**Kick-off: slim robot vacuum cleaner for hard floors**

Our customer makes components for household appliances and has its own tooling and assembly lines. It wants a complete robot vacuum to sell beside its spares: 100,000 a year, for flats with tiles, wood and pets. It should share parts inside the machine wherever it can. Factory cost, battery included, should stay below 40 euros.

**In use**
- Passes under furniture 85 mm off the floor and between chair legs 360 mm apart. At most 2.5 kg.
- Holds 0.5 litre of dust (0.15 kg).
- Runs 100 minutes a charge at 14.4 V and 20 W mean.
- At least 1,000 Pa of suction with the inlet closed, and 0.3 m/s.
- Collects dirt up to 25 mm beyond its side.
- Crosses 12 mm door sills.
- Senses furniture at a push of 5 N or less. Stops at stairs and when lifted.

**Care**
- The owner empties it without turning it over, and clears hair or changes worn sweeping parts without tools.

**Must fit**
- The existing dock: 19 V, 0.6 A, with two sprung contacts 82 mm apart, 50 mm behind the robot's front edge, reaching 8 to 12 mm above the floor. It sends an infrared beacon; the handset is infrared too.
- The same supply on a 5.5 x 2.1 mm barrel plug.
- The existing wiping plate: two round plugs for 11.5 mm sockets, 172 mm apart and 60 mm ahead of the rear edge.

**Environment and standards**
- Indoors, 5 to 40 °C, with fine dust and long hair.
- IEC 60335-1 and 60335-2-2. Fingers must not reach the fan when the dust container is out.

Materials, processes and suppliers are open. Please bring a layout with its sums, and say plainly where a target is in doubt.

# The design

**What the floor asks of it**

I budget 2.2 kg, or 21.6 N. With the battery ahead of the drive axle, I plan on 7 N at each driven tyre and about 7.6 N on a front caster. At a friction of 0.8 the tyres can push with 14 × 0.8 = 11 N. That figure governs the sills.

Hard floors need no beating, so I leave out a main roller brush. It would wrap hair and add another motor and gearbox, against the cost aim. Two side brushes sweep dirt to a plain slot instead. Their centres lie 103 mm off the middle and their radius is 92, so they reach 195 mm, 35 beyond the body.

A laser turret also loses. At some 20 mm high it would leave 65 mm for the body under an 85 mm sofa, and the wheel housings alone rise to 69. Bumper, infrared and wheel encoders must do, and they cost less.

**Fitting half a litre between the wheels**

The body is 76 mm high and 320 across the bumper. Air runs straight back: slot, flap, bin, pleated filter, fan, rear slots. A bin drawn out at the rear would take the room behind it that the fan needs, so the bin lifts out through a lid. It is 115 mm wide, and a full load of dust has its centre about 6 mm ahead of the axle, so it hardly changes the load on the caster.

The battery has about 42 mm between the caster's housing and the suction duct. Four 18650 cells abreast need 73 mm. Two by two they need 37.4, so they stand that way under the main board.

**Wheels that find the floor**

Each 64 mm wheel sits on an arm that holds its gears and swings about its own motor, so the motor's lead barely moves. A 50 mm wheel would meet a 12 mm sill at 59 degrees to the horizontal; this one meets it at 51. Lifting 7 N over that edge takes 7 × 25 mm = 0.175 N m.

A brushed 12 V motor gives 18 mN m at stall. Through four spur stages, 58 to 1 at about 70%, that is 0.73 N m, which the current limit holds to about 0.6. Rated torque is 0.12 N m at 105 rpm, and π × 64 × 105 / 60 gives 0.35 m/s. At 0.6 N m the last mesh carries 0.6 / 0.0124 = 48 N on a 5.4 mm face of module 0.8. With a form factor of 0.3 that is about 37 MPa at the tooth root. The third gear's PA6 yields at some 45 when moist and less when warm, so its life through stalls isn't shown: it must be worked out hot, or the current limit lowered.

A spring 28 mm above the pivot pulls with 7.2 N, which presses the tyre down with 7.2 × 28 / 52.5 = 3.8 N. Rated drive adds 3.75 × 34 / 52.5 = 2.4 N. The weight of wheel and gears adds about 0.5. The sum, 6.7 N, stays just below the 7 N that the tyre carries, so the arm rests on its up stop up to rated torque and may leave it above that. A spring's usual scatter of a tenth can undo this, so it must be matched to the weighed robot. Lifted, the wheel drops 15 mm and works a switch.

The brush drives use the same pinion and first two gears, then a 56-tooth wheel: 33 to 1. One pinion thus serves four trains. Neighbouring gears alternate between acetal and PA6, since like on like wears faster. All five motors share one mounting face, with two M3 threads 17 mm apart.

**Suction**

An axial fan of this size gives too little pressure. A 42 mm radial impeller at 21,000 rpm has a tip speed of 46 m/s, and ½ × 1.2 × 46² is about 1,270 Pa; I count on 1,200 after leaks. It sits directly on a brushless motor, because brushes would wear quickly at that speed. Three bars across the 24 mm inlet leave gaps of at most 5.4 mm.

**Edges, stairs and the dock**

The bumper slides 3.5 mm on the two front screw posts. Fully in, its springs push with 1.15 N each and the two switches with 0.5 N each: 3.3 N. The latest-tripping switch has only 0.25 mm of travel in hand; if the tolerances from post to switch add up to more, a switch that trips earlier is needed, as longer ribs would soon press the lever onto its case.

Three downward sensors look ahead and to the sides. The front one is 43 mm ahead of the trailing caster roller. At 0.35 m/s a 20 ms delay uses 7 mm, and braking at 3 m/s² uses 20. After reversing, the roller leads, only 23 mm behind the sensor, so the robot must start forward slowly until it has swung round.

Two nickel-plated brass pads lie 82 mm apart, 51 behind the front edge and 9.5 above the floor. Each has a blade for its lead stamped in one piece with it.

**Making 100,000 a year**

Shells, chassis, bin and gears are injection moulded; at this volume the tools pay back, and bosses and clips come with the piece. ABS serves for most: 3 mm for outer shells, 2.5 for inner housings. The bin is clear, so that the dust shows. Moulding asks for 0.6 degrees of draft on ribs, 1 on visible faces and 3 where mould halves shut on each other. The tyres are TPE moulded over their hubs, and the brush hubs are TPU moulded over keyed centres and tufts.

Axles and the caster stem are cold-headed, scraper and bumper cushion are compression-moulded rubber, and seals are die-cut foam. Motors, battery, filter, switches, latch, speaker, bushes, pins and screws are bought.

**Leads, assembly, service**

Every lead ends in a keyed plug on the main board. Leads to the wheels and bumper have a loop of slack and a second plug at the moving end.

The chassis takes pads, cliff sensors, speaker, power switch and charging socket first, then the wheel units from below with their covers. Springs, microswitches, caster, brush drives, fan, battery, clamp and board follow. The bumper drops on, and the top shell is held by six screws from below. Scraper and brushes come last. The owner pulls the brushes off by hand, and the caster's axle snaps out with its roller.

**Check against the brief**

- Height and width: met, 76 and 320 mm against 85 and 360. The bristles sweep 390 and bend at chair legs.
- Mass: not shown. The 2.2 kg, against 2.5, is a budget; the pieces' masses must be added up, then the robot weighed.
- Dust: met. 110 × (76 × 49 + 28 × 31) mm³ is 0.505 litre. The filter and its plenum take the rest. A plenum 8 mm deep would leave only 0.48 litre, so it is 4 mm deep, at some cost in air flow: pick-up must be tested with it.
- Run time: missed at full load, else to be tested. 14.4 V × 2.6 Ah is 37 Wh, and 100 minutes at 20 W needs 33. The fan takes 15 W at full speed, the wheel and brush motors about 8 at rated load and the electronics 1. At those 24 W a charge lasts 94 minutes, so 100 needs lighter running: the controller holds the fan to a mean of 11 W, 20 in all, at which a charge lasts 112 minutes by calculation. It keeps full speed for when the owner calls for it by handset, as no sensor sees dirt.
- Suction: 1,200 Pa calculated at full speed, to be tested. Held at 11 W, the fan reaches only 1,200 × (11 / 15)^(2/3) = 976 Pa, which misses the 1,000. That stays open: 12 W would give 1,034 Pa and 107 minutes, but a mean of 21 W, which the buyer must be asked about.
- Speed: met, 0.35 m/s against 0.3.
- Side reach: met on reach, 35 mm against 25; the pick-up there is to be tested.
- Sills: missed from a standstill. A round caster dome 6 mm off the floor would meet a 12 mm sill where its front is steep, and once it rested there, its roller would still have 6 mm to climb. That takes 1.73 × 7.6 = 13 N against 11 N of grip. So the dome's front is cut to a ramp of 32 degrees, which runs on along three runners to 3 mm off the floor. At a friction of 0.3 the ramp takes 7.6 × tan (32° + 16.7°) = 8.7 N, and the roller then climbs 3 mm with 0.88 × 7.6 = 6.7 N, though uneven tiles may catch the runners. It is the driven wheels that fail: they need a friction of tan 51.3° = 1.25 at the sill's edge, so their lugs must hook on it. On a narrow sill the body also comes down between caster and wheels, since the underside is 10 mm up and the scraper holder's lip only 6.6; it must then slide across on the grip that the sprung wheels keep. The scraper holder's front stands upright and would catch there, so two ramped ribs on each wheel cover, as low as the lip, lift it over. All this is to be tested with a run-up. The tyres need deeper lugs, sized by trials from a standstill.
- Bumper: 3.3 N calculated; friction and off-centre hits to be tested.
- Stairs: to be tested. Nothing looks down at the rear, so the robot may reverse only over floor that it has just crossed.
- Lifting: a switch at each wheel; the stop is to be tested.
- Care: met by layout for emptying, brushes and caster; the snap forces are to be tested. Missed for the scraper blade, whose holder has five screws. The holder must snap in and out by hand, yet hold when its lip slides over a sill; the catches and their forces are still to be worked out. So is a way to clear hair from the driven wheels' axles, which lie behind 1.5 mm gaps in screwed-on units.
- Dock contacts, barrel plug and wiping plate: met on position and size; the plate's sockets are 11.5 mm wide at the mouth, 172 apart and 60.5 ahead of the rear edge. The supply is in doubt: of its 11.4 W, charging takes up to 16.8 × 0.6 = 10.1 and the electronics 1, too much with losses, so the charging current must be lowered. Beacon and handset reception is to be tested.
- Standards, temperature, dust and hair: to be tested; the fan guard's gaps are well below a finger's width.
- Cost: not costed, so the 40 euros aren't shown; the parts list must be priced before release. Shared gears, one motor face, no turret and no roller brush serve it.

**Sills, scraper and hair before moulds**

The tyres' deeper lugs, the scraper holder's catches and a way to clear hair from the driven wheels' axles are not in the model that follows. All three hold up its release, as they alter moulds.

design.py (build123d, millimetres) builds the pieces and their assembly, and ends with product, the parts list, where each made piece names the folder of its shop programs. Its other words: bodies: what moves as one, the first standing still; joins: how the copies of a body hold; joints: a tree, each at 0 in the pose drawn; stops: copies that meet at the end of a range; couples: gears, screws, belts and cables; followers: pushed along until they touch; rolls: how it runs on the floor; springs: their two ends; cables: drawn only; order: each copy with the way it comes from, and how far; show: about six seconds of the product at work; along: threaded on before the wire is fixed; yearly: how many are made in a year; spec: the ratings, loads, sizes and flows of such a product; drives: what moves each axis; tools: tool points with their payload. Part 1 of 4:

FILE: design.py
"""Slim direct-suction robot vacuum. It stands on its wheels with its front toward -y and its left toward +x."""

import math
from functools import cache

from build123d import *


SIDES = (1, -1)  # left, right

# Mouldings and their screws
WALL = 3  # outer shells
INNER_WALL = 2.5  # housings inside
RIB = 1.6
DRAFT = 0.6  # ribs, bosses and inner walls
SHELL_DRAFT = 1.0  # faces that are seen
SHUT_OFF = 3  # edges along which the halves of a mould shut on each other
CORNER, SMALL_CORNER = 1.2, 0.8  # inside corners: half of a housing's wall, and half of a rib or thin wall
GATE_WELL = 0.6  # room for a gate's vestige beside a face that rubs
SEAM = 0.2  # gap round covers and windows
SHELL_PLAY = 1.2  # between the top shell and the lip that guides it, for the scatter of two large mouldings
BIG_SCREW, BIG_PILOT, BIG_CLEAR, BIG_BOSS = 2.9, 2.3, 3.2, 6.0  # ST2.9 thread-forming screw
SMALL_SCREW, SMALL_PILOT, SMALL_CLEAR, SMALL_BOSS = 2.2, 1.75, 2.5, 4.6  # ST2.2 thread-forming screw
STUBBY, SHORT, LONG, LONGEST = 6.5, 9.5, 13, 16  # screw lengths
PRESS, SHAFT_PRESS, LIGHT_PRESS = 0.06, 0.03, 0.02  # interference in acetal on 4 mm knurls and on the motors' 2 mm knurls, and in ABS and PC

# Underside
HEIGHT = 76
FLOOR = 10  # ground clearance
ROOT = FLOOR - 1  # bosses and housings rise from here, and the underside trims them
FLAT_R, BEVEL = 128, 22  # the flat ends at this radius, in a bevel of this angle
RAMP_R, RAMP, RAMP_END = 94, 4, 19.5  # the front ramp runs out in the wheel openings, so many degrees behind the centre
BEVEL_BLEND, RAMP_BLEND, DISH_BLEND = 10, 40, 2  # radii in the floor's inner face
RIM_R, RIM_Z, RIM_STEP_R = 155, 23.5, 153.5
STEP, STEP_W = 0.6, 0.8  # shallow steps along the front rim and round the wells, the caster and the brush shafts
SKID_R, SKID_FROM, SKID_TO, SKID_HIGH = 145.5, 10, 38, 1  # skid ribs on the front bevel
LABEL_X, LABEL_Y, LABEL_DEEP = 36, (18, 73), 0.3
WELLS = [(74.8, -119), (139, 23.2), (90.5, 111.5)]  # shell screws, left side
WELL_D, WELL_POST, WELL_TOP, SPIGOT_D, SPIGOT_TOP = 6.8, 10.6, 60.6, 6.6, 67  # at their upper ends
MOP_AT, MOP_D, MOP_TOP = (86, 95.5), 11.2, 24  # sockets for a mop plate
SPEAKER_AT, SOUND_R, SOUND_D = (64.5, 111.8), 8.8, 2
SPEAKER_D, SPEAKER_Z = 28, 21
RIBS = [((59, 5), (84, 5), 25), ((59, 55), (84, 55), 25), ((111, 56), (139, 56), 52), ((90.5, 68), (90.5, 107), 56), ((90.5, 78), (128, 78), 56)]  # from, to, top; left side
INNER_WALLS, COMB_Y = [(150, 2, 47, WELL_TOP), (149, -53, -22, 44), (149, -79, -69, 44)], 30  # radius, from and to so many degrees behind the centre, top; the first carries the bumper's end

# Suction slot and scraper
SLOT_X, SLOT_REAR_X, SLOT_FRONT, SLOT_REAR = 34, 32.3, -40.2, -22.3
THROAT_X, THROAT_FRONT, THROAT_REAR = 31, -31, -22.6
THROAT_Z = 29.5
HOLDER_T = 2.6
HOLDER_FRONT, HOLDER_REAR, HOLDER_KNEE = -20.7, -10.2, (58, -36)
HOLDER_LIP = (1.2, 0.8)  # along the front of each wing: wide, high
SILL_RIBS = (72, 77)  # ramped ribs on each wheel cover, ahead of the holder's wing, lift it over a narrow sill
HOLDER_SCREWS = [(-61.4, -30.2), (-33.6, -15.3), (0, -15.3), (33.6, -15.3), (61.4, -30.2)]
HOLDER_SEAT = FLOOR - 1
BLADE_X, BLADE_T, BLADE_SLITS = 31, 1.2, (-21, -10.5, 0, 10.5, 21)
BLADE_FOOT, BLADE_BACK, BLADE_PEGS = 0.4, -13, [(-17, -16.5), (17, -16.5)]

# Wheel openings and their covers, left side
WHEEL_ROOM_X, WHEEL_ROOM_Y = (84.5, 110.5), (-9, 67)
GEAR_ROOM_X, GEAR_ROOM_Y = (105, 128), (-13, 47)
MOTOR_ROOM_X, MOTOR_ROOM_FRONT = 67, -42.3
LEAD_SLOT = (7, 11.5)  # in the roof, ahead of and behind the pivot: the wheel's lead swings rearward with the arm
ARCH_TOP, ROOF_Z = 66.5, 53
SADDLE_X, SADDLE_T, THRUST_X, STEP_Y = 104.1, 3.1, 124.8, -17  # the two trunnion seats
COVER_X, COVER_FRONT, COVER_REAR, COVER_TAB = 55, -52, -0.3, (137.7, -3.2, 6.7)
COVER_T, COVER_BOSS, COVER_SEAT = 2, 8.4, 1.6
COVER_BEVEL = 1.4  # on the hidden side of the edge that the dropped tyre comes near
COVER_GATE_Y = -27  # under the scraper holder's wing, where a notch in the chassis clears the gate's vestige
COVER_SCREWS = [(64, -43.5, 12.2), (77, -9, 12.2), (118, -45.5, 19), (133, 2, 15)]  # x, y, face under the head

# Wheels
TYRE_D, TYRE_W, TREAD_D, BAND_D, LUGS, LUG_W, TREAD_GAP = 64, 19, 60, 62.6, 24, 3.4, 2
WHEEL_X, AXLE_Y, AXLE_Z = 96.5, 26, TYRE_D / 2
HUB_D, HUB_BOSS, HUB_REACH, HUB_RIBS = 52, 9, 15, 6
CASE_X, CASE_W, CASE_R = 107.5, 16.5, 15.1  # the gear case: inner face, width, radius round the axle
PIVOT_Y, PIVOT_Z, CASE_FRONT_R, DROP = -26.5, 34, 14, 17  # the arm swings about its motor
COLLAR_D, COLLAR_L, STUB_D, STUB_L, TRUNNION_PLAY = 27.4, 4.5, 6, 3.4, 0.3
CASE_BOSS, CASE_SCREWS = 5.6, [(14, 15.4), (44, 15), (54.5, -18.2)]  # from the pivot, rearward and up
FINGER_AT, FINGER_TOP = -3.4, 31  # works the drop switch
SPRING_X, SPRING_Z, SPRING_FROM, SPRING_TO = 123, 62, PIVOT_Y, 15
HOOK_NEAR, HOOK_FAR, KEEPER = 0.6, 3.6, 0.9  # each post stands in an eye of the spring, so far from its end, under a keeper
SPRING_D, SPRING_WIRE, SPRING_COILS, SPRING_FREE = 6, 0.7, 26, 30  # 7.2 N as drawn, 3.8 N at a tyre that carries 7: the arm stays on its up stop at rated torque
HORN_KNEE = 25  # the spring's horn is also the down stop: its edge meets the roof
DOWN_STOP = PIVOT_Y + HOOK_FAR * math.cos(math.radians(DROP)) + HORN_KNEE * math.sin(math.radians(DROP))
DROP_SWITCH = (102, -13.2, 59.5)

# Gearboxes: heights run from the motor's face through the case
CASE_FLOOR, CASE_SIDE, CASE_RIM, CASE_DRAFT = 2, 1.5, 14.5, 0.8
LEVELS = [(2.8, 5.8), (6.2, 9.2), (9.8, 13.3)]  # the three planes of gears
FACE, END_PLAY = 0.3, 0.15  # a gear's rubbing face stands proud, and has this play at each end
PINION, SHIFT, BACKLASH = 12, 0.3, 0.08  # teeth of every pinion; profile shift and thinning, in modules
WHEEL_STAGES = [(0.5, 32), (0.5, 32), (0.6, 38), (0.8, 31)]  # module, teeth: 58 to 1
BRUSH_STAGES = [*WHEEL_STAGES[:2], (0.6, 56)]  # 33 to 1
FIRST_GEAR_ANGLE, OUTPUT_FROM = 18, 3.8
PIN_D, PIN_L, PIN_FOOT, PIN_BORE, PIN_BOSS = 2, 14, 1, 2.12, 4.4  # ISO 2338 pins
PIN_END = PIN_FOOT + PIN_L + 0.4  # a floor or a step here keeps each pin in
PIN_SEAT, PIN_SLOT = 2.02, 2.5  # the pins are pressed into the case; its lid holds the first in a round hole, the others in slots that take up the scatter of two mouldings
GEAR_GATE_R, GEAR_GATE_D, HUB_GATE_R = 5, 1.2, 5.4  # pin-point gates on the plain face of a cluster gear, and on a lug of the output gear's hub
BUSH_D, BUSH_OD, BUSH_L = 4, 8, 4  # ISO 2795 sintered bush
JOURNAL_D, GEAR_SEAT_D, HUB_SEAT_D, HUB_SEAT_L = 3.94, 4.4, 3.6, 7.5
MOTOR_SHAFT, MOTOR_BOSS, MOTOR_PITCH, MOTOR_TAB, MOTOR_THREAD = 2, 6, 17, 3.5, 3.5  # common to all five motors
WHEEL_MOTOR, BRUSH_MOTOR, FAN_MOTOR = (24.4, 30.8), (32, 19.5), (28, 16)  # can diameter and length
ENCODER_D, ENCODER_TAB, ENCODER_GAP, MAGNET_D, MAGNET_T, MAGNET_GAP = 23, (14, 17.5), 1.5, 13, 2.5, 1.8
TAB_PITCH, SENSOR_T = 18, 1.2  # motor terminals; thickness of the small boards

# Side brushes
BRUSH_X, BRUSH_Y, BRUSH_R, BRUSH_TURN = 103, -72, 92, {1: 1, -1: 53.5}
DISH_Z, DISH_FLAT, DISH_ROUND, DISH_HOLE = 18, 24, 17, 32
BRUSH_HUB_D, SLEEVE_R, SLEEVE_W, TUFT_W, TUFT_TIP_W, STRANDS = 29, 32.5, 6.6, 5, 7.4, 6
CENTRE_FLAT, CENTRE_TIP, CENTRE_HOLE, CENTRE_FLUTES = 7.4, 9, 7.6, 12  # the keyed centre: to its long sides, to its short sides
BRUSH_LOW, BRUSH_HIGH, SLEEVE_H, SLEEVE_Z, SLEEVE_DROOP = 9, 16.6, 4.6, 12, 15
SQUARE, SQUARE_L, BRUSH_JOURNAL = 5.4, 5.6, 8
PRONG_L, PRONG_GAP, BARB, BARB_W = 7.4, 2.6, 0.4, 2.6  # the square is slit into two barbed prongs: 17 N on, 29 N off
BRUSH_DRIVE_Z, BRUSH_DRIVE_ANGLE, BRUSH_CASE_R = 40, 30, (13.6, 19.4)  # motor face
TOWERS, TOWER_D, TOWER_SEAT = [(20, -20.5), (20, 20.5)], 9.6, 7

# Caster and charging pads
CASTER_Y, TRAIL, SOCKET_D, DOME_D = -111, 10, 48, 46
SHOULDER_X, SHOULDER_Z, AXLE_MOUTH = 18, 9.4, 5.2  # the flat round the roller
ROLLER_D, ROLLER_END_D, ROLLER_L, ROLLER_AXLE, ROLLER_AXLE_L = 24, 18, 24, 3, 35
CLIP_T, CLIP_GAP, CLIP_TOP, CLIP_BARB, CLIP_BARB_Z = 1.4, 1, 15.2, 0.4, 11  # a sprung clip holds each end of the roller's axle
DOME_LOW, DOME_TOP, SOCKET_TOP, STEM_TOP = 6, 26.8, 34, 44
DOME_RAMP, DOME_RAMP_TOP, RUNNERS, RUNNER_Y, RUNNER_LOW = 32, 13, (-8, 0, 8), (4, 16), 3  # the dome's front slides up a sill on a ramp of this angle, which runs on along three runners
STEM_D, STEM_SEAT_D, STEM_SEAT_L, STEM_HEAD = 4, 3.6, 7, (7, 1.6)
PAD_X, PAD_Y, PAD_L, PAD_W = 41, -109.3, 23.4, 19.2
PAD_T, PAD_TAB, PAD_FOLD = 0.5, 6, 3
TERMINAL_X, TERMINAL_W, TERMINAL_H = 6, 2.8, 11  # blade for a 2.8 x 0.5 push-on receptacle (DIN 46244)
PLINTH_X, PLINTH_Y, PLINTH_R = 57.5, (-123.5, -95), 25.3
PLINTH_NOSE, NOSE_ANGLE = 3.6, 34  # its front edge is a ramp that rides over thresholds

# Cliff sensors
CLIFFS = [(0, 144), (79.3, 142.3), (-79.3, 142.3)]  # degrees from the front, radius
CLIFF_L, CLIFF_W, CLIFF_EYES = 34, 8, (-3, 9)
CLIFF_FACE, CLIFF_SEAT, CLIFF_SCREW, CLIFF_SKIN, CLIFF_FLOOR = 18, 26, 21, 1, 1.5
CLIFF_HOLE, CLIFF_BORE, LAMP_BORE = 4.4, 2.4, 4  # the eye looks through the window's square hole; room for a 3 mm lamp or eye with its rim
SILL = 15  # the slope behind the front cliff window is laid out for a threshold this high

# Bumper
BUMPER_R, BUMPER_IN, BUMPER_END = 160, 156, 16
BUMPER_ARC = 90 + math.degrees(math.asin(BUMPER_END / BUMPER_IN))
BUMPER_LOW, FLANGE_TOP, BUMPER_T, FLANGE_R, FLANGE_END, BUMP, TONGUE_PLAY = 25, 63.6, 2.8, 144, 147, 3.5, 0.5  # its wall goes on past the flange, up to the robot's full height
EYES, EYE_R, EYE_Z, EYE_SCREW, EYE_BOARD = (0, 50, -50), 146.5, 48.5, 13, (17, -6.5, 10.5)  # obstacle and dock sensors; the board's half width, front and rear
EYE_PARTS, CHAMBER, SHIELD_T, SHIELD_BACK, SHIELD_PEG = (-6.9, -1.3), 4.4, 1.2, 2.4, 1.1  # lamp and eye, each in a black chamber that reaches the window
LENS_Z, LENS_T, LENS_ARC, CUSHION_Z, CUSHION_T, CUSHION_ARC = (46, 61), 1.4, 60, (32, 40), 1.3, 80
RETURN_X, RETURN_Y, RETURN_Z = 36, (-145.5, -128), FLANGE_TOP - BUMPER_T / 2  # return springs
RETURN_D, RETURN_WIRE, RETURN_COILS, RETURN_FREE = 6, 0.4, 10, 23  # 0.7 N each at rest
BUMP_SWITCH = (57, -122, 30)
SWITCH_T, SWITCH_PITCH, LEVER_HINGE, LEVER_TIP, LEVER_PRESSED = 6.4, 9.5, (-8.6, 7.6), 7, 7.75  # 20 x 10 microswitch, which trips 8.0 to 9.6 from its holes

# Top shell, lid and controls
SHELL_R, SHELL_ROUND, SHELL_FRONT = 156, 7, 24
BRIM_R, BRIM_ROUND, BRIM_Z = 151, 4, 64  # in front the shell is a brim that lies behind the bumper
LID_R, LID_T, LID_FRONT, LID_SEAT, LID_OPEN, DECK_T = 131, 3, -43.5, 72.5, 100, 2
HINGE_X, HINGE_Y, HINGE_Z, KNUCKLE_R, KNUCKLE_W, HINGE_PIN_D, HINGE_PIN_L = 62, -48, 73, 3, 20, 3, 28  # 7.5 N on the open lid's edge tips the robot, at 0.4 of the hinge's yield
KNUCKLE_GAP = 0.5  # beside a knuckle, at the mouth of its tapered pocket
LATCH_Y, LATCH_SIZE, LATCH_SEAT = 124.5, (8, 7, 12), 71.5
STRIKE_Z, STRIKE_W, STRIKE_NECK, STRIKE_L, LID_TAPER = 68, 4, 2.4, 4.4, 1.2  # the lid thins rearward, so that it can be pushed 1.6 down at the latch
BUTTON_Y, BUTTON_D, BUTTON_GAP, TACT_H = -103, 20, 0.5, 9.5
VENT_X, VENT_PITCH, VENTS, VENT_W, VENT_Z = -32, 5, 8, 2.8, (33, 66)
PANEL_X, PANEL_Y, PANEL_TOP, ROCKER_X, JACK_X, PANEL_Z = (15, 53), 141, 50, 26, 43, 37
ROCKER_CUT, JACK_D = (13.7, 8.5), 8

# Dust bin, 0.5 litre
BIN_X, BIN_Y, BIN_Z, BIN_WALL, BIN_ROUND = 57.5, (-38, 86.5), (14.7, 65), 2.2, 4.5
BIN_STEP_Y, BIN_STEP_Z, BIN_FLANGE, CATCH_Z, CATCH_W, HOOK_W = -10, 32.1, 1.6, 50, 8, 18
BIN_MID, BIN_COVER_X, BIN_COVER_Z, COAMING_Z = 24.5, 61.2, 66.9, 20.5
GUIDE_X, GUIDE_Y, GUIDE_TOP, GUIDE_REACH, GUIDE_ANGLE = 45, (15, 68), 26.6, 3.2, 30  # tapered ribs that lead it into the coaming
BAY_PLAY, BAY_FOOT = 0.7, 27
HANDLE_X, HANDLE_Y, HANDLE_Z, HANDLE_REACH, HANDLE_R, HANDLE_BAR, HANDLE_PIN_L = 40, 33, 71.4, 36, 2.1, 11, 10  # hinged over the centre of mass
FLAP_X, FLAP_Y, FLAP_R, FLAP_T, FLAP_REACH, FLAP_OPEN = 32.5, -32.8, 2.1, 1.2, 13, 60
FLAP_KNUCKLE, FLAP_PIN_X = 7.2, FLAP_X + 4 - HANDLE_PIN_L  # it swings on two pins like the handle's
FILTER_Y, FILTER_TOP, FILTER_SIZE, FILTER_RUNNER = (68.6, 81.6), 63, (104, 41, 9), 0.4  # it leans with the bin's rear wall, and two runners wedge it in
FILTER_GRILLE, FILTER_TAB = 2, (30, 14, 2)  # behind the cartridge the frame holds a plenum 4 deep, which leaves the bin its half litre; the pull tab also keeps it from going in back to front
SEAL_T = {"inlet": 4, "cover": 3, "port": 3, "filter": 3}  # soft EPDM foam (20 kPa) as cut; the two that slide are squeezed by a quarter, the others by a third
SEAL_W = 3

# Fan: depths run rearward from the face of its cover
FAN_Y, FAN_Z, PORT_D, PORT_SEAT_D, PORT_PROUD = 94, 40, 24, 30.4, 5.7
GUARD_BARS, GUARD_PITCH, GUARD_BAR = 3, 6, (1.2, 2.8)  # keep fingers out when the bin is lifted
IMPELLER_D, BLADES, BLADE_Z, IMPELLER_HUB = 42, 9, (2.4, 10), (5.5, 14)
TONGUE_GAP, TONGUE_Y, VOLUTE_STEP, SCROLL_BACK = 2, 5, 1.8, 25.6  # the volute opens by a step in each quarter turn, to 7.4 x 22
MOTOR_FACE, BRIDGE_W = 17, 13  # the motor stands on a bridge inside the volute, where the air cools its can
OUTLET_X, OUTLET_LOW, OUTLET_ROUND, OUTLET_GAP = (29, 70), -10, 2.2, 0.7  # a closed duct that ends at the shell's slots
MUFFLER_Z, MUFFLER_T = 28, 6  # open-cell foam that fills the duct, passed at 3.5 m/s
SCROLL_SCREWS = [(-20.5, 22.5), (-21, -19.5), (18, -20), (73, 22), (50, -13)]
FAN_EARS, EAR_V, EAR_T, EAR_W = [(-34, 8), (18, 31), (77, 17)], -8, 1.5, 10  # across, depth; height from the axis
GROMMET_D, GROMMET_GROOVE, GROMMET_BORE, GROMMET_F = 9, 6, 4, 1.5
SPACER_L, WASHER_T = 4, 0.5  # the screw clamps a spacer in the grommet
GROMMET_SQUEEZE = (EAR_T + 2 * GROMMET_F - SPACER_L) / 2  # of each flange

# Battery and main board
PACK, PACK_Y, PACK_PAD = (70, 37.4, 37.4), -64, 1.5  # four 18650 cells, two by two
PACK_Z = FLOOR + WALL + PACK_PAD
CLAMP_Z, CLAMP_FOOT, CLAMP_SCREW = PACK_Z + PACK[2] + PACK_PAD, 30, 45
BOARD_X, BOARD_Y, BOARD_Z, BOARD_T = 48, (-123, -45), 59, 1.6
WING_X, WING_Y = 57, -68.5  # it is wider behind the brush motors
BOARD_FRONT_SCREW, BOARD_REAR_SCREW = (19, -104), (41, -56)  # none stands over the cells
SOCKET_Y = {"jack": -49.2, "switch": -57.6, "speaker": -65.2, "fan": -51, "battery": -62.2, "wheel": -75.5, "drop": -85, "cliff": -92.5, "brush": -100.5, "obstacle": -109, "bump": -117}  # JST sockets along its sides
SOCKET_X, PLUG_Z = {"cliff": -14, "pads": 0, "obstacle": 14}, BOARD_Z + BOARD_T + 2  # and along its front
CLIFF_LEAD = -11  # where the lead is soldered into a cliff board


def tan(degrees):
    return math.tan(math.radians(degrees))


def polar(radius, degrees, about=(0, 0)):
    return about[0] + radius * math.cos(math.radians(degrees)), about[1] + radius * math.sin(math.radians(degrees))


def pair(*points):
    """Each point on the left, then each on the right."""
    return [(side * x, *rest) for side in SIDES for x, *rest in points]


def both(*solids):
    return [*solids, *(s.mirror(Plane.YZ) for s in solids)]


def outline(*corners):
    """A flat outline through corners (x, y), or (x, y, radius) where they are rounded."""
    with BuildSketch() as sketch:
        Polygon(*[c[:2] for c in corners], align=None)
        for x, y, radius in (c for c in corners if len(c) > 2 and c[2]):
            fillet(sketch.vertices().sort_by_distance((x, y, 0))[0], radius)
    return sketch.face()


def oblong(x0, x1, y0, y1, radius=0):
    return outline((x0, y0, radius), (x1, y0, radius), (x1, y1, radius), (x0, y1, radius))


def grown(face, by):
    with BuildSketch() as sketch:
        add(face)
        offset(amount=by, kind=Kind.INTERSECTION)
    return sketch.face()


def slab(face, z0, z1):
    return Solid.extrude(face, (0, 0, z1 - z0)).moved(Pos(0, 0, z0))


def drafted(face, z0, z1, draft=DRAFT):
    """The outline at z0, extruded with draft so that it narrows toward z1."""
    solid = slab(face, z0, z1)
    return solid.draft(solid.faces().filter_by(Plane.XY, reverse=True), Plane((0, 0, z0), z_dir=(0, 0, z1 - z0)), draft)


def along_x(face, x0, x1):
    """An outline drawn in y and z, extruded from x0 to x1."""
    return slab(face, x0, x1).moved(Plane.YZ.location)


def along_y(face, y0, y1):
    """An outline drawn in x and z, extruded from y0 to y1."""
    return slab(face, -y0, -y1).moved(Plane.XZ.location)


def disc(d, x=0, y=0):
    return Face(Wire.make_circle(d / 2, Plane((x, y, 0))))


def rod(x, y, z0, z1, d):
    return slab(disc(d, x, y), z0, z1)


def boss(x, y, z0, z1, d, draft=DRAFT):
    """A round boss, or the pin that cores a well: d at its free end z1, wider toward z0."""
    return Solid.make_cone(d / 2 + abs(z1 - z0) * tan(draft), d / 2, abs(z1 - z0), Plane((x, y, z0), z_dir=(0, 0, z1 - z0)))


def pilot(x, y, mouth, end, d):
    """A cored hole for a thread-forming screw: d halfway down, with draft."""
    return boss(x, y, mouth, end, d - abs(end - mouth) * tan(DRAFT))


def seat(x, y, mouth, end, d, land=2.9):
    """A bore that grips over its last land, behind a long lead-in."""
    start = end + math.copysign(land, mouth - end)
    return rod(x, y, start, end, d).fuse(boss(x, y, mouth, start, d, 5))


def lead_in(x, y, z, way, d, size=0.3):
    """The chamfer at the mouth z of a bore that runs up (way 1) or down (-1)."""
    return Solid.make_cone(d / 2 + size + 0.1, d / 2 - 0.1, size + 0.2, Plane((x, y, z - 0.1 * way), z_dir=(0, 0, way)))


def rounded(solid, radius, mouth):
    """A housing, or the room inside one, with all its edges rounded but those of its open end at the height mouth."""
    def creased(edge):
        normals = [face.normal_at(edge @ 0.5) for face in solid.faces() if edge in face.edges()]
        return normals[0].get_angle(normals[-1]) > 30

    return solid.fillet(radius, [edge for edge in solid.edges() if abs(edge.center().Z - mouth) > 0.01 and creased(edge)])


def roots(builder):
    """The edges along which the features that were added last stand on the part."""
    return builder.edges(Select.NEW).filter_by(lambda edge: abs(edge.tangent_at(0.5).Z) < 0.95)


def turned(face, half_arc=180):
    """An outline drawn in radius and z, turned about z so far to each side of the front."""
    return Solid.revolve(face.moved(Rot(0, 0, -90 - half_arc) * Plane.XZ.location), 2 * half_arc, Axis.Z)


def on_rim(angle, radius, z=0):
    """A place so many degrees round from the front, with its -y facing outward."""
    return Rot(0, 0, angle) * Pos(0, -radius, z)


# Chassis and what is screwed under it

def dishes(lift):
    """The hollows over the two brushes."""
    edge = DISH_FLAT + DISH_ROUND + lift
    return both(turned(outline((0, 0), (edge, 0), (edge, DISH_Z + lift, DISH_ROUND + lift), (0, DISH_Z + lift))).moved(Pos(BRUSH_X, BRUSH_Y)))


@cache
def belly(lift=0):
    """All that lies above the underside, or above a copy of it lifted by a wall's thickness."""
    z, far, inside = FLOOR + lift, RIM_R + 90, RAMP_R - 10
    with BuildPart() as body:
        with BuildSketch(Plane.XZ):
            Polygon((0, z), (FLAT_R, z), (far, z + (far - FLAT_R) * tan(BEVEL)), (far, 100), (0, 100), align=None)
        revolve(axis=Axis.Z)
        ramp = outline((inside, 0), (FLAT_R + 15, 0), *[(r, z + (r - RAMP_R) * tan(RAMP)) for r in (FLAT_R + 15, inside)])
        add(turned(ramp, 90 + RAMP_END), mode=Mode.SUBTRACT)
        add(dishes(lift), mode=Mode.SUBTRACT)
    return body.part.solid()


def pan(lift):
    """All that lies under the floor's inner face, a wall's thickness above the underside, whose creases are blended here."""
    z, far = FLOOR + lift, RIM_R + 20
    knee = (FLAT_R * tan(BEVEL) - RAMP_R * tan(RAMP)) / (tan(BEVEL) - tan(RAMP))
    rim = (far, z + (far - FLAT_R) * tan(BEVEL))
    flat = outline(rim, (far, ROOT - 2), (0, ROOT - 2), (0, z), (FLAT_R, z, BEVEL_BLEND))
    ramp = outline((0, ROOT), (0, z), (RAMP_R, z, RAMP_BLEND), (knee, z + (knee - RAMP_R) * tan(RAMP), BEVEL_BLEND), rim, (far, ROOT))
    with BuildPart() as floor:
        add(turned(flat).fuse(turned(ramp, 90 + RAMP_END)))
        add(dishes(lift))
        fillet(roots(floor).filter_by_position(Axis.Z, FLOOR, HEIGHT), DISH_BLEND)
    return floor.part.solid()


def cover_outline():
    (gear_in, gear_out), (tab_x, tab_front, tab_rear) = GEAR_ROOM_X, COVER_TAB
    return outline((COVER_X, COVER_FRONT, 5), (gear_out - 0.5, COVER_FRONT, 5), (tab_x - 1.4, tab_front), (tab_x, tab_front), (tab_x, tab_rear), (gear_out, tab_rear),
                   (gear_out, GEAR_ROOM_Y[0], 3), (gear_in, GEAR_ROOM_Y[0]), (gear_in, WHEEL_ROOM_Y[0]), (WHEEL_ROOM_X[0], WHEEL_ROOM_Y[0]), (WHEEL_ROOM_X[0], COVER_REAR), (COVER_X, COVER_REAR, 5))


def ledge_outline(by):
    """The chassis steps up over each cover."""
    x, front, rear = COVER_TAB
    return outline((COVER_X - by, COVER_FRONT - by, 6), (GEAR_ROOM_X[1] + by - 0.5, COVER_FRONT - by, 6), (x + by, front - by), (x + by, rear + by), (WHEEL_X, rear + by), (WHEEL_X, COVER_REAR + by), (COVER_X - by, COVER_REAR + by, 6))


def wheel_room(wall=0):
    """The room for the left wheel, its arm and its motor; with a wall, the housing round it."""
    (x0, x1), (y0, y1) = WHEEL_ROOM_X, WHEEL_ROOM_Y
    out, (pocket, rear), front = GEAR_ROOM_X[1], GEAR_ROOM_Y, MOTOR_ROOM_FRONT
    arch = outline((y0 - 1 - wall, 0), (y1 + 1 + wall, 0), (y1 + 1 + wall, ARCH_TOP + wall, 38 + wall), (y0 - 1 - wall, ARCH_TOP + wall, 38 + wall))
    arm = outline((MOTOR_ROOM_X, front), (THRUST_X, front), (THRUST_X, STEP_Y), (out, STEP_Y), (out, rear), (GEAR_ROOM_X[0], rear), (GEAR_ROOM_X[0], 0), (x0, 0), (x0, pocket), (MOTOR_ROOM_X, pocket))
    with BuildPart() as room:
        add(drafted(oblong(x0 - wall, x1 + wall, y0 - wall, y1 + wall), ROOT, HEIGHT))
        add(along_x(arch, 0, RIM_R), mode=Mode.INTERSECT)
        add(drafted(grown(arm, wall) if wall else arm, ROOT, ROOF_Z + wall))
        add(drafted(oblong(GEAR_ROOM_X[0], out + wall, front - wall, 0), ROOT, PIVOT_Z + 2 * wall))  # its roof is the outer trunnion's seat
    return room.part.solid()


def throat(wall=0, past=0):
    """The suction duct, from the slot up to the bin."""
    low = outline((-SLOT_X - wall, SLOT_FRONT - wall, 3 + wall), (SLOT_X + wall, SLOT_FRONT - wall, 3 + wall), (SLOT_REAR_X + wall, SLOT_REAR + wall, 1 + wall), (-SLOT_REAR_X - wall, SLOT_REAR + wall, 1 + wall))
    high = outline((-THROAT_X - wall, THROAT_FRONT - wall, 3 + wall), (THROAT_X + wall, THROAT_FRONT - wall, 3 + wall), (THROAT_X + wall, THROAT_REAR + wall, 1 + wall), (-THROAT_X - wall, THROAT_REAR + wall, 1 + wall))
    return Solid.make_loft([low.outer_wire().moved(Pos(0, 0, FLOOR - 0.2)), high.outer_wire().moved(Pos(0, 0, THROAT_Z + past))], ruled=True)


def cliff_outline(by=0):
    x, y, r = CLIFF_L / 2 + by, CLIFF_W / 2 + by, max(0.6 + by, 0.3)
    return outline((-x, -y, 4.5 + by), (x, -y, 4.5 + by), (x, y, r), (-x, y, r))


def rib(a, b, top):
    """A drafted wall with round ends that rises from the floor."""
    with BuildSketch() as plan:
        SlotCenterPoint(((a[0] + b[0]) / 2, (a[1] + b[1]) / 2), b, RIB + 2 * (top - ROOT) * tan(DRAFT))
    return drafted(plan.face(), ROOT, top)


def switch_screws(at):
    return [(at[0] + dx, at[1], at[2]) for dx in (-SWITCH_PITCH / 2, SWITCH_PITCH / 2)]


def hook_back(z):
    """Under its keeper, the hook's back leans as the steel that forms it."""
    return SPRING_TO - HOOK_NEAR - (SPRING_Z + 0.6 - z) * tan(SHUT_OFF)


def hook_window():
    """The roof is open under the spring's hook, for the steel that forms it."""
    return drafted(oblong(SPRING_X - 3.1, SPRING_X + 3.1, hook_back(ROOF_Z - 1), SPRING_TO + 3), ROOF_Z - 1, SPRING_Z + 1.6, SHUT_OFF)


def panel_holes(y0, y1):
    w, h = ROCKER_CUT
    return [along_y(oblong(ROCKER_X - w / 2, ROCKER_X + w / 2, PANEL_Z - h / 2, PANEL_Z + h / 2), y0, y1), along_y(disc(JACK_D + 0.2, JACK_X, PANEL_Z), y0, y1)]


def spans(stages):
    return [module * (PINION + teeth) / 2 for module, teeth in stages]


BRUSH_AXES = [(sum(spans(BRUSH_STAGES)[:k]), 0) for k in range(4)]  # motor, two pins, output
BRUSH_SPAN = BRUSH_AXES[-1][0]


def in_drive(side, x=0, y=0, z=0, turn=0):
    """A place in a brush gearbox: x runs from the motor to the brush, z down from the motor's face."""
    return Pos(side * BRUSH_X, BRUSH_Y, BRUSH_DRIVE_Z) * Rot(0, 0, 90 - side * (90 - BRUSH_DRIVE_ANGLE)) * Rot(180, 0, 0) * Pos(x - BRUSH_SPAN, y, z) * Rot(0, 0, turn)


TOWER_POSTS = [tuple(in_drive(side, x, y, TOWER_SEAT).position) for side in SIDES for x, y in TOWERS]
FAN_POSTS = [(-x, FAN_Y + deep, FAN_Z + EAR_V - SPACER_L / 2) for x, deep in FAN_EARS]
CLAMP_POSTS = pair((CLAMP_SCREW, PACK_Y, CLAMP_FOOT))
CLIFF_POSTS = [tuple((on_rim(*c, CLIFF_SEAT) * Pos(x, 0)).position) for c in CLIFFS for x in (-CLIFF_SCREW, CLIFF_SCREW)]
UP_STOP_Z = PIVOT_Z + CASE_SCREWS[1][1] + CASE_BOSS / 2
LIP_R = SHELL_R - WALL - SHELL_PLAY
PAD_SLOT_Y = PAD_W / 2 - PAD_T / 2
PAD_SLOTS = [(side * PAD_X + x, PAD_Y + way * PAD_SLOT_Y, wide) for side in SIDES for x, way, wide in ((0, -1, PAD_TAB), (0, 1, PAD_TAB), (TERMINAL_X, 1, TERMINAL_W))]


def bin_guide():
    """A rib outside the coaming, which lies along x = 0, with a slope that centres the falling bin."""
    knee = GUIDE_TOP - (GUIDE_REACH + 0.5) / tan(GUIDE_ANGLE)
    side = outline((-0.5, ROOT), (GUIDE_REACH + 1.2, ROOT), (GUIDE_REACH + 1, GUIDE_TOP), (GUIDE_REACH, GUIDE_TOP), (-0.5, knee))
    return along_y(side, -RIB, RIB) & drafted(oblong(-2, 2 * GUIDE_REACH, -RIB / 2 - 0.1, RIB / 2 + 0.1), ROOT, GUIDE_TOP + 1)


def coaming():
    """The curb round the bin's foot, with its guides, on a patch of the floor."""
    x, front, rear = BIN_X - 0.4, BIN_STEP_Y - 0.4, BIN_Y[1] - 0.4
    nest = outline((-x, front, CORNER), (x, front, CORNER), (x, rear, BIN_ROUND - 0.4), (-x, rear, BIN_ROUND - 0.4))
    guides = [Pos(GUIDE_X, front) * Rot(0, 0, -90), *[Pos(x, y) for y in GUIDE_Y], Pos(GUIDE_X, rear) * Rot(0, 0, 90)]
    inside = drafted(nest, GUIDE_TOP, ROOT)
    with BuildPart() as curb:
        add(slab(grown(nest, 2 * RIB), ROOT, FLOOR + WALL))
        add(drafted(grown(nest, RIB + 0.2), FLOOR, COAMING_Z).cut(inside))
        fillet(roots(curb), SMALL_CORNER)
        add([guide.cut(inside) for guide in both(*[bin_guide().moved(at) for at in guides])])
    return curb.part.solid()


def inner_wall(radius, start, end, top):
    with BuildSketch() as plan:
        SlotArc(Edge.make_circle(radius, start_angle=start, end_angle=end), 3.4)
    return drafted(plan.face(), ROOT, top, SHELL_DRAFT)


def screw_well(x, y):
    return boss(x, y, ROOT, WELL_TOP, WELL_POST)


def wheel_frame():
    """The left wheel's housing with its cable comb, tied by ribs to the wall beside it, the rear screw well and the mop socket."""
    comb = outline((65.2, ROOT), (84, ROOT), (84, PLUG_Z + 3), (73.5, PLUG_Z + 3), (73.3, PLUG_Z - 3, 1), (68, PLUG_Z - 3, 1), (67.8, PLUG_Z + 3), (66, PLUG_Z + 3))
    *ribs, cross_rib = (rib(a, b, top) for a, b, top in RIBS)
    with BuildPart() as frame:
        add([rounded(wheel_room(INNER_WALL), CORNER, ROOT), inner_wall(*INNER_WALLS[0]), screw_well(*WELLS[2])])
        for ties in ([*ribs, rib((60, COMB_Y), (90, COMB_Y), PLUG_Z + 3) & along_y(comb, 0, RIM_R)], cross_rib):
            add(ties)
            fillet(frame.edges(Select.NEW).filter_by(lambda edge: edge.bounding_box().size.Z > WALL), CORNER)
        add(boss(*MOP_AT, ROOT, MOP_TOP + INNER_WALL, MOP_D + 2 * INNER_WALL))
    return frame.part.solid()


def front_frame():
    """The caster's socket with its bearing and two posts for the main board, and the battery's pocket behind it."""
    pocket = oblong(-PACK[0] / 2 - 0.5, PACK[0] / 2 + 0.5, PACK_Y - PACK[1] / 2 - 0.5, PACK_Y + PACK[1] / 2 + 0.5, CORNER)
    with BuildPart() as frame:
        add(boss(0, CASTER_Y, ROOT, SOCKET_TOP + INNER_WALL, SOCKET_D + 2 * INNER_WALL - 0.5))
        add([boss(0, CASTER_Y, SOCKET_TOP, STEM_TOP, STEM_D + 4.6), *[boss(x, y, SOCKET_TOP, BOARD_Z, BIG_BOSS) for x, y in pair(BOARD_FRONT_SCREW)]])
        fillet(roots(frame), SMALL_CORNER)
        add(drafted(grown(pocket, RIB + 0.4), ROOT, BAY_FOOT - 1).cut(drafted(pocket, BAY_FOOT - 1, ROOT)))
    return frame.part.solid()


def spring_post():
    """A channel with a cradle at its top for one of the bumper's springs."""
    x, y, r = RETURN_X, RETURN_Y[1], RETURN_D / 2 + 0.1
    channel = outline(*[(x + dx, y + dy, CORNER) for dx, dy in ((-5.4, -4.5), (-1.4, -4.5), (-1.4, -0.55), (1.4, -0.55), (1.4, -4.5), (5.4, -4.5), (5.4, 2.2), (-5.4, 2.2))])
    notch = outline((x - r, RETURN_Z - r, r - 0.3), (x + r, RETURN_Z - r, r - 0.3), (x + r + 0.15, HEIGHT), (x - r - 0.15, HEIGHT))
    return drafted(channel, ROOT, RETURN_Z + 3).cut(along_y(notch, y - 6, y))


def switch_panel():
    """The wall for the switch and the charging socket: it meets the lip at one end, and reaches it by a cheek at the other."""
    x0, x1 = PANEL_X
    back, face, cheek = PANEL_Y - 2.2, PANEL_Y + 0.3, math.sqrt((LIP_R - 1) ** 2 - (x0 - 1) ** 2)
    corners = [(x0 - 1, back), (x1 + 1, back), (x1 + 1, face), (x0 + 1.5, face), (x0 + 1.5, cheek), (x0 - 1, cheek)]
    return drafted(outline(*[(x, y, 1) for x, y in corners]), ROOT, PANEL_TOP)

@cache
def make_chassis():
    cover_top = [(x, y, z + COVER_SEAT) for x, y, z in pair(*COVER_SCREWS)]
    big_posts = TOWER_POSTS + FAN_POSTS + CLAMP_POSTS
    bump_posts, drop_posts = pair(*switch_screws(BUMP_SWITCH)), pair(*switch_screws(DROP_SWITCH))
    roof, inside = ROOF_Z + INNER_WALL, FLOOR + WALL
    with BuildPart() as chassis:
        # The pan's floor and what stands on it, each rounded in at its root; the left half first
        add([pan(WALL), slab(ledge_outline(WALL), ROOT, RIM_Z) & pan(COVER_T + INNER_WALL)])
        for features in ([wheel_frame(), screw_well(*WELLS[1])], [screw_well(*WELLS[0]), *[inner_wall(*arc) for arc in INNER_WALLS[1:]]], spring_post(), throat(INNER_WALL), front_frame(),
                         [*[boss(x, y, ROOT, z, BIG_BOSS) for x, y, z in TOWER_POSTS + CLAMP_POSTS if x > 0], *[boss(x, y, ROOT, z, SMALL_BOSS) for x, y, z in switch_screws(BUMP_SWITCH)]]):
            add(features)
            fillet(roots(chassis), SMALL_CORNER)
        split(bisect_by=Plane.YZ)
        mirror(about=Plane.YZ)
        add([boss(*SPEAKER_AT, ROOT, SPEAKER_Z + 2.5, SPEAKER_D + 3.4), switch_panel(), *[boss(x, y, ROOT, z, BIG_BOSS) for x, y, z in FAN_POSTS]])
        fillet(roots(chassis), SMALL_CORNER)

        # The rim, with a lip that guides the top shell
        add(rod(0, 0, 0, HEIGHT, 2 * RIM_R).cut(turned(oblong(RIM_R - WALL, RIM_R + 1, RIM_Z, RIM_Z + 2))), mode=Mode.INTERSECT)
        add(turned(oblong(RIM_R - WALL, RIM_R, ROOT, RIM_Z)))
        add(turned(outline((LIP_R - RIB, ROOT), (RIM_R - 1, ROOT), (RIM_R - 1, RIM_Z), (LIP_R, RIM_Z), (LIP_R, RIM_Z + 2), (LIP_R - 0.6, RIM_Z + 2.8), (LIP_R - RIB, RIM_Z + 2.8)), 80), rotation=(0, 0, 180))

        # Sockets for the cliff sensors, webbed to the housings beside them, spigots on the wells, and seats for the covers' bosses
        add([*[drafted(cliff_outline(INNER_WALL), ROOT, CLIFF_SEAT).moved(on_rim(*c)) for c in CLIFFS], drafted(oblong(-10, 10, -CLIFFS[0][1], CASTER_Y), ROOT, CLIFF_SEAT - 1),
             *both(drafted(oblong(GEAR_ROOM_X[1] + 0.5, GEAR_ROOM_X[1] + 5, MOTOR_ROOM_FRONT - 2.2, MOTOR_ROOM_FRONT + 10), ROOT, CLIFF_SEAT))])
        spigot = outline((0, WELL_TOP - 1), (SPIGOT_D / 2, WELL_TOP - 1), (SPIGOT_D / 2, FLANGE_TOP), (SPIGOT_D / 2 - 0.05, SPIGOT_TOP - 0.6), (SPIGOT_D / 2 - 0.5, SPIGOT_TOP), (0, SPIGOT_TOP))
        add([*[turned(spigot).moved(Pos(x, y)) for x, y in pair(*WELLS)], *[boss(x, y, ROOT, z + INNER_WALL, COVER_BOSS + 4) for x, y, z in cover_top]])

        # Coaming and rests for the bin
        add(coaming())
        add([drafted(oblong(x - RIB / 2, x + RIB / 2, BIN_STEP_Y - 1, BIN_Y[1]), ROOT, BIN_Z[0]) for x in (-42, -14, 14, 42)])

        # Screw bosses
        add([*[boss(x, y, ROOT, z + SHORT + 1, BIG_BOSS) for x, y, z in cover_top], *[boss(x, y, ROOT, HOLDER_SEAT + SHORT + 2.2, SMALL_BOSS) for x, y in HOLDER_SCREWS],
             *[boss(x, y, ROOT, z, SMALL_BOSS) for x, y, z in CLIFF_POSTS], *[boss(x, y, ROOF_Z, z, SMALL_BOSS) for x, y, z in drop_posts]])
        add(belly(), mode=Mode.INTERSECT)

        # Plinths under the charging pads, skid ribs, and guards round the side cliff windows
        plinth = oblong(0, PLINTH_X, *PLINTH_Y) - disc(2 * PLINTH_R, 0, CASTER_Y)
        nose = outline((PLINTH_Y[0] + PLINTH_NOSE, FLOOR), (PLINTH_Y[0] - 1, FLOOR + (PLINTH_NOSE + 1) * tan(NOSE_ANGLE)), (PLINTH_Y[0] - 1, ROOT), (PLINTH_Y[0] + PLINTH_NOSE, ROOT))
        add(both(drafted(plinth, inside + 1, FLOOR).cut(belly(WALL / 2), along_x(nose, 0, RIM_R))))
        recess = drafted(oblong(PLINTH_R + 3.5, PLINTH_X - 2.4, PLINTH_Y[0] + 2.6, PLINTH_Y[1] - 2), inside + 4, inside) & belly(WALL - 4)
        add(both(recess.cut(*[boss(x, y, ROOT, z, SMALL_BOSS + 2) for x, y, z in switch_screws(BUMP_SWITCH)])), mode=Mode.SUBTRACT)
        with BuildSketch(mode=Mode.PRIVATE) as skids:
            SlotArc(Edge.make_circle(SKID_R, start_angle=SKID_FROM - 90, end_angle=SKID_TO - 90), RIB)
            guard = outline((-22, -6.8, 8), (22, -6.8, 8), (22, 2.5), (22 - RIB, 2.5), (22 - RIB, RIB - 6.8, 8 - RIB), (RIB - 22, RIB - 6.8, 8 - RIB), (RIB - 22, 2.5), (-22, 2.5))
            add(guard.moved(on_rim(*CLIFFS[1])))
        add(both(*[(slab(f, ROOT, RIM_Z) & belly(-SKID_HIGH)).cut(belly(WALL / 2)) for f in skids.faces()]))

        # Rooms, opened from below
        add(both(rounded(wheel_room(), CORNER, ROOT)), mode=Mode.SUBTRACT)
        add(both(slab(grown(cover_outline(), SEAM), ROOT, RIM_Z).cut(belly(COVER_T)), rod(COVER_X + 1, COVER_GATE_Y, ROOT, FLOOR + COVER_T, 4.4)), mode=Mode.SUBTRACT)
        ledges = both(slab(oblong(MOP_AT[0] + 3, MOP_AT[0] + MOP_D, MOP_AT[1] - MOP_D, MOP_AT[1] + MOP_D), MOP_TOP - 2.5, MOP_TOP))
        add([throat(past=0.2), rounded(boss(0, CASTER_Y, ROOT, SOCKET_TOP, SOCKET_D - 0.5), CORNER, ROOT), *[boss(x, y, ROOT, WELL_TOP - WALL, WELL_D) for x, y in pair(*WELLS)],
             *[rounded(boss(x, y, ROOT, MOP_TOP, MOP_D), SMALL_CORNER, ROOT).cut(*ledges) for x, y in pair(MOP_AT)], *[boss(x, y, ROOT, z, COVER_BOSS + 0.5) for x, y, z in cover_top],
             *[drafted(cliff_outline(SEAM + 0.1), CLIFF_SEAT + 1, ROOT).moved(on_rim(*c)) for c in CLIFFS], *[rod(x, y, ROOT, RIM_Z, DISH_HOLE) for x, y in pair((BRUSH_X, BRUSH_Y))],
             slab(outline((-LABEL_X, LABEL_Y[0], 2), (LABEL_X - 4, LABEL_Y[0]), (LABEL_X, LABEL_Y[0] + 4), (LABEL_X, LABEL_Y[1], 2), (-LABEL_X, LABEL_Y[1], 2)), ROOT, FLOOR + LABEL_DEEP)], mode=Mode.SUBTRACT)

        # Steps along the front rim and round the openings, and a slope that lifts the front window's pocket over a sill
        mouths = [(0, CASTER_Y, SOCKET_D), *pair(*[(x, y, WELL_D + 1) for x, y in WELLS]), *pair((BRUSH_X, BRUSH_Y, DISH_HOLE + 1.2))]
        steps = [turned(oblong(RIM_STEP_R, RIM_R + 1, ROOT, RIM_Z), BUMPER_ARC), *[rod(x, y, ROOT, RIM_Z, d + 2 * STEP_W) for x, y, d in mouths]]
        add([step.cut(belly(STEP)) for step in steps], mode=Mode.SUBTRACT)
        wall, edge = CLIFF_W / 2 - CLIFFS[0][1], SILL + 0.8
        add(along_x(outline((wall, ROOT), (wall + (edge - ROOT) / tan(NOSE_ANGLE), ROOT), (wall, edge)), -CLIFF_L / 2, CLIFF_L / 2), mode=Mode.SUBTRACT)

        # In and on the wheel housings: trunnion seats, up stop, spring hook, and slots for the horn and the leads
        saddle = drafted(oblong(SADDLE_X, SADDLE_X + SADDLE_T, MOTOR_ROOM_FRONT - 1, WHEEL_ROOM_Y[0]), ROOF_Z + 0.5, PIVOT_Z)
        stop_y = PIVOT_Y + CASE_SCREWS[1][0]
        near, far = SPRING_TO - HOOK_NEAR, SPRING_TO - HOOK_FAR
        hook = along_x(outline((far - 0.1, roof - 1), (hook_back(roof - 1), roof - 1), (near, SPRING_Z + 0.6), (near + KEEPER, SPRING_Z + 1.4), (near + KEEPER, SPRING_Z + 3), (far + 0.1, SPRING_Z + 3)), SPRING_X - 2, SPRING_X + 2)
        add(both(slab(oblong(CASE_X - 0.2, THRUST_X - 0.4, PIVOT_Y - 7, DOWN_STOP), ROOF_Z - 2, roof + 1), slab(oblong(MOTOR_ROOM_X + 1, MOTOR_ROOM_X + 10, PIVOT_Y - LEAD_SLOT[0], PIVOT_Y + LEAD_SLOT[1], 2), ROOF_Z - 2, roof + 1),
                 along_x(disc(STUB_D + TRUNNION_PLAY, PIVOT_Y, PIVOT_Z), THRUST_X - 2, CASE_X + CASE_W + STUB_L + 0.3), hook_window()), mode=Mode.SUBTRACT)
        add(both(saddle.cut(along_x(disc(COLLAR_D + TRUNNION_PLAY, PIVOT_Y, PIVOT_Z), 0, RIM_R)), slab(oblong(CASE_X + 6, SPRING_X - 3.2, stop_y - 3, stop_y + 3), UP_STOP_Z, ROOF_Z + 0.5),
                 hook & drafted(oblong(SPRING_X - 1.1, SPRING_X + 1.1, 0, 2 * SPRING_TO), roof - 1, HEIGHT), drafted(oblong(SPRING_X - 2.6, SPRING_X + 2.6, far - 0.3, near + 1), roof - 1, SPRING_Z - 0.9).cut(hook_window())))

        # Speaker seat and sound holes
        add(boss(*SPEAKER_AT, SPEAKER_Z + 3, FLOOR, SPEAKER_D - 4) & belly(WALL), mode=Mode.SUBTRACT)
        add([rod(*SPEAKER_AT, SPEAKER_Z, HEIGHT, SPEAKER_D + 0.3), *[rod(x, y, ROOT, SPEAKER_Z - 1, SOUND_D) for x, y in [SPEAKER_AT, *[polar(SOUND_R, 45 * k, SPEAKER_AT) for k in range(8)]]]], mode=Mode.SUBTRACT)

        # Screw holes, the caster's bearing, slots for the pads' tabs and terminals, and the panel's cut-outs
        add([*[pilot(x, y, z - 1, z + SHORT - 0.4, BIG_PILOT) for x, y, z in cover_top], *[pilot(x, y, ROOT, HOLDER_SEAT + SHORT + 1, SMALL_PILOT) for x, y in HOLDER_SCREWS],
             *[boss(x, y, WELL_TOP - WALL - 0.5, SPIGOT_TOP, BIG_CLEAR) for x, y in pair(*WELLS)], *[pilot(x, y, z, z - 11, BIG_PILOT) for x, y, z in big_posts],
             *[hole for x, y in pair(BOARD_FRONT_SCREW) for hole in (pilot(x, y, BOARD_Z, BOARD_Z - 7, SMALL_PILOT), boss(x, y, SOCKET_TOP - 1, BOARD_Z - 10, 3))],
             *[pilot(x, y, z, z - 7.4, SMALL_PILOT) for x, y, z in CLIFF_POSTS],
             *[pilot(x, y, z, z - 8, SMALL_PILOT) for x, y, z in bump_posts], *[pilot(x, y, z, z - 7.4, SMALL_PILOT) for x, y, z in drop_posts],
             rod(0, CASTER_Y, SOCKET_TOP - 1, STEM_TOP, STEM_D + 0.2), *panel_holes(PANEL_Y - 4, PANEL_Y + 2),
             *[slab(oblong(x - wide / 2 - 0.2, x + wide / 2 + 0.2, y - 0.6, y + 0.6), ROOT, inside + 1) for x, y, wide in PAD_SLOTS]], mode=Mode.SUBTRACT)
        add(lead_in(0, CASTER_Y, STEM_TOP, -1, STEM_D + 0.2), mode=Mode.SUBTRACT)
    return chassis.part


ARM = (AXLE_Y - PIVOT_Y, AXLE_Z - PIVOT_Z)  # from the pivot to the axle


@cache
def make_left_wheel_cover():
    with BuildPart() as cover:
        add(slab(cover_outline(), ROOT, RIM_Z).cut(belly(COVER_T)))
        # Lower halves of the trunnion seats
        inner = drafted(oblong(SADDLE_X, SADDLE_X + SADDLE_T, MOTOR_ROOM_FRONT + 1.5, GEAR_ROOM_Y[0] - 0.3), ROOT, PIVOT_Z - 8)
        outer = drafted(oblong(THRUST_X - 0.4, GEAR_ROOM_X[1] - 0.3, PIVOT_Y - 8, PIVOT_Y + 8), ROOT, PIVOT_Z - SEAM)
        outer = outer.chamfer(CORNER / 2, None, [outer.edges().group_by(Axis.Z)[-1].sort_by(Axis.X)[-1]])
        add([block.cut(along_x(disc(d + TRUNNION_PLAY, PIVOT_Y, PIVOT_Z), 0, RIM_R)) for block, d in ((inner, COLLAR_D), (outer, STUB_D))])
        fillet(roots(cover).filter_by(lambda edge: edge.length > 2 * SADDLE_T and edge.center().X < THRUST_X), SMALL_CORNER)
        add([boss(x, y, ROOT, z + COVER_SEAT, COVER_BOSS) for x, y, z in COVER_SCREWS])
        add(belly(), mode=Mode.INTERSECT)
        chamfer(cover.faces().filter_by(Plane.XZ).sort_by_distance((WHEEL_X, WHEEL_ROOM_Y[0], FLOOR))[0].edges().sort_by(Axis.Z)[-2:], COVER_BEVEL)
        add([boss(x, y, ROOT, z, 5.9) for x, y, z in COVER_SCREWS], mode=Mode.SUBTRACT)
        add([*[rod(x, y, ROOT, RIM_Z, BIG_CLEAR) for x, y, z in COVER_SCREWS], rod(*HOLDER_SCREWS[-1], ROOT, RIM_Z, SMALL_CLEAR)], mode=Mode.SUBTRACT)
        # Ramps ahead of the scraper holder, as low as its lip
        crest, low, top = HOLDER_KNEE[1] - SEAM, FLOOR - HOLDER_T - HOLDER_LIP[1], FLOOR + 1
        ramp = outline((crest - 1 - (top - low) / tan(NOSE_ANGLE), top), (crest - 1, low), (crest, low), (crest, top))
        add([along_x(ramp, x - RIB, x + RIB) & drafted(oblong(x - RIB / 2, x + RIB / 2, COVER_FRONT, 0), top, low - 1) for x in SILL_RIBS])
    return cover.part


def make_right_wheel_cover():
    with BuildPart() as cover:
        add(mirror(make_left_wheel_cover(), about=Plane.YZ, mode=Mode.PRIVATE))
    return cover.part


def make_scraper_holder():
    wing = [(32.8, HOLDER_FRONT), HOLDER_KNEE, (84, HOLDER_KNEE[1], 3.2), (35.7, HOLDER_REAR, 6)]
    (wide, high), face = HOLDER_LIP, FLOOR - HOLDER_T
    with BuildSketch() as lip:
        SlotArc(Edge.make_line(*[(x + wide / 2, y + wide) for x, y in wing[:2]]), wide)
    with BuildPart() as holder:
        add(slab(outline(*wing, *[(-x, *rest) for x, *rest in reversed(wing)]), face, FLOOR))
        chamfer(holder.faces().sort_by(Axis.Z)[0].edges(), 0.4)
        add(both(slab(lip.face(), face - high, face + 0.5)))
        add(slab(oblong(-BLADE_X - SEAM, BLADE_X + SEAM, HOLDER_FRONT - 1, BLADE_BACK + SEAM), FLOOR - 1, FLOOR + 1), mode=Mode.SUBTRACT)  # rebate for the blade
        add([rod(x, y, FLOOR - 1.5, FLOOR, SMALL_BOSS + 1) for x, y in HOLDER_SCREWS[1:4]] + [rod(x, y, FLOOR - 1.5, FLOOR - 0.1, 2.8) for x, y in BLADE_PEGS])
        add([rod(x, y, 0, HOLDER_SEAT, 4.6) for x, y in HOLDER_SCREWS], mode=Mode.SUBTRACT)
        add([rod(x, y, 0, FLOOR + 1, SMALL_CLEAR) for x, y in HOLDER_SCREWS], mode=Mode.SUBTRACT)
    return holder.part


def make_scraper_blade():
    front = HOLDER_FRONT - SEAM - BLADE_T
    with BuildPart() as blade:
        with BuildSketch(Plane.YZ):
            Polygon((front, FLOOR), (front + 0.3, BLADE_FOOT), (front + BLADE_T - 0.2, BLADE_FOOT), (front + BLADE_T, FLOOR - BLADE_T), (BLADE_BACK, FLOOR - BLADE_T), (BLADE_BACK, FLOOR), align=None)
        extrude(amount=BLADE_X, both=True)
        add([along_y(outline((x - 0.9, 0), (x + 0.9, 0), (x + 0.6, 4.5), (x - 0.6, 4.5)), front - 1, HOLDER_FRONT) for x in BLADE_SLITS], mode=Mode.SUBTRACT)
        add([rod(x, y, 0, FLOOR, 3) for x, y in BLADE_PEGS] + [rod(x, y, FLOOR - 3, FLOOR, SMALL_BOSS + 1.4) for x, y in HOLDER_SCREWS[1:4]], mode=Mode.SUBTRACT)
    return blade.part


def pad_tab(rise, fold=0):
    """A tab seen edge on: it stands rise high and then turns in by fold."""
    edge, r = PAD_W / 2, PAD_T
    top = [(edge, rise + PAD_T, r + PAD_T), (edge - fold, rise + PAD_T), (edge - fold, rise), (edge - PAD_T, rise, r)] if fold else [(edge, rise), (edge - PAD_T, rise)]
    return outline((edge - 2, -PAD_T), (edge, -PAD_T, r + PAD_T), *top, (edge - PAD_T, 0, r), (edge - 2, 0))


PAD_RELIEF = (0.6, 1.4)  # beside each bend: wide, deep


def charging_pad(fold, rise):
    """The contact face lies under z = 0; two tabs hold it, and a blade takes the lead's receptacle."""
    edge, (wide, deep), blade = PAD_W / 2, PAD_RELIEF, (TERMINAL_X - TERMINAL_W / 2, TERMINAL_X + TERMINAL_W / 2)
    with BuildPart() as pad:
        add(slab(oblong(-PAD_L / 2, PAD_L / 2, -edge, edge, 1), -PAD_T, 0))
        add([slab(oblong(-PAD_TAB / 2 - wide, PAD_TAB / 2 + wide, -edge, deep - edge), -1, 1), slab(oblong(-PAD_TAB / 2 - wide, blade[1] + wide, edge - deep, edge), -1, 1)], mode=Mode.SUBTRACT)
        with PolarLocations(0, 2):
            add(along_x(pad_tab(rise, fold), -PAD_TAB / 2, PAD_TAB / 2))
        add(along_x(pad_tab(TERMINAL_H), *blade))
    return pad.part


def make_charging_pad():
    return charging_pad(PAD_FOLD, WALL)  # its tabs are folded over inside the chassis


def cliff_flange():
    return outline(*[(x * (CLIFF_SCREW + 3.2), y * (CLIFF_W / 2 + 0.8), 4) for x, y in ((-1, -1), (1, -1), (1, 1), (-1, 1))])


def make_cliff_window():
    eye, lamp = CLIFF_EYES
    top, half = CLIFF_SEAT + RIB, CLIFF_HOLE / 2
    with BuildPart() as window:
        add(drafted(cliff_outline(0.05), CLIFF_SEAT, CLIFF_FACE))
        add(slab(cliff_flange(), CLIFF_SEAT, top))
        add(drafted(cliff_outline(-CLIFF_SKIN), top, CLIFF_FACE + CLIFF_FLOOR), mode=Mode.SUBTRACT)
        add([slab(oblong(eye - half, eye + half, -half, half, 0.6), CLIFF_FACE - 1, CLIFF_FACE + 2), slab(oblong(eye + 2.8, 4.4, -half, half), CLIFF_FACE - 1, CLIFF_FACE + 0.4),
             slab(outline((5, -2.4), (lamp + 3.6, -2.4, 2.3), (lamp + 3.6, 2.4, 2.3), (5, 2.4)), CLIFF_FACE - 1, CLIFF_FACE + 0.4),
             *[rod(x, 0, CLIFF_SEAT, top, SMALL_CLEAR) for x in (-CLIFF_SCREW, CLIFF_SCREW)]], mode=Mode.SUBTRACT)
    return window.part


def make_cliff_holder():
    """Black, between the window's floor and the board: the eye's tube passes through the window, so that only light from the floor reaches it."""
    eye, lamp = CLIFF_EYES
    top, low, half, snout, r = CLIFF_SEAT + RIB, CLIFF_FACE + CLIFF_FLOOR, CLIFF_W / 2 - CLIFF_SKIN - 0.05, CLIFF_HOLE / 2 - 0.05, LAMP_BORE / 2
    with BuildPart() as holder:
        add(drafted(oblong(eye - r - 1.1, lamp + r + 1.1, -half, half, 1), top, low))
        add(slab(oblong(eye - snout, eye + snout, -snout, snout, 0.7), CLIFF_FACE, low))
        add([drafted(disc(LAMP_BORE, eye), top, low + 1.4), rod(eye, 0, CLIFF_FACE, low + 1.4, CLIFF_BORE), drafted(disc(LAMP_BORE, lamp), top, low),
             drafted(oblong(eye + r + 1.1, lamp - r - 2.8, 1.05 - half, half - 1.05, 0.5), top, low + 1.2)], mode=Mode.SUBTRACT)
        add(along_y(outline((lamp, low), (lamp - r - 1.5, low), (lamp - r + 0.9, low + 2.9), (lamp, low + 2.9)), -1.6, 1.6), mode=Mode.SUBTRACT)  # the lamp's hood opens toward the floor under the eye
    return holder.part
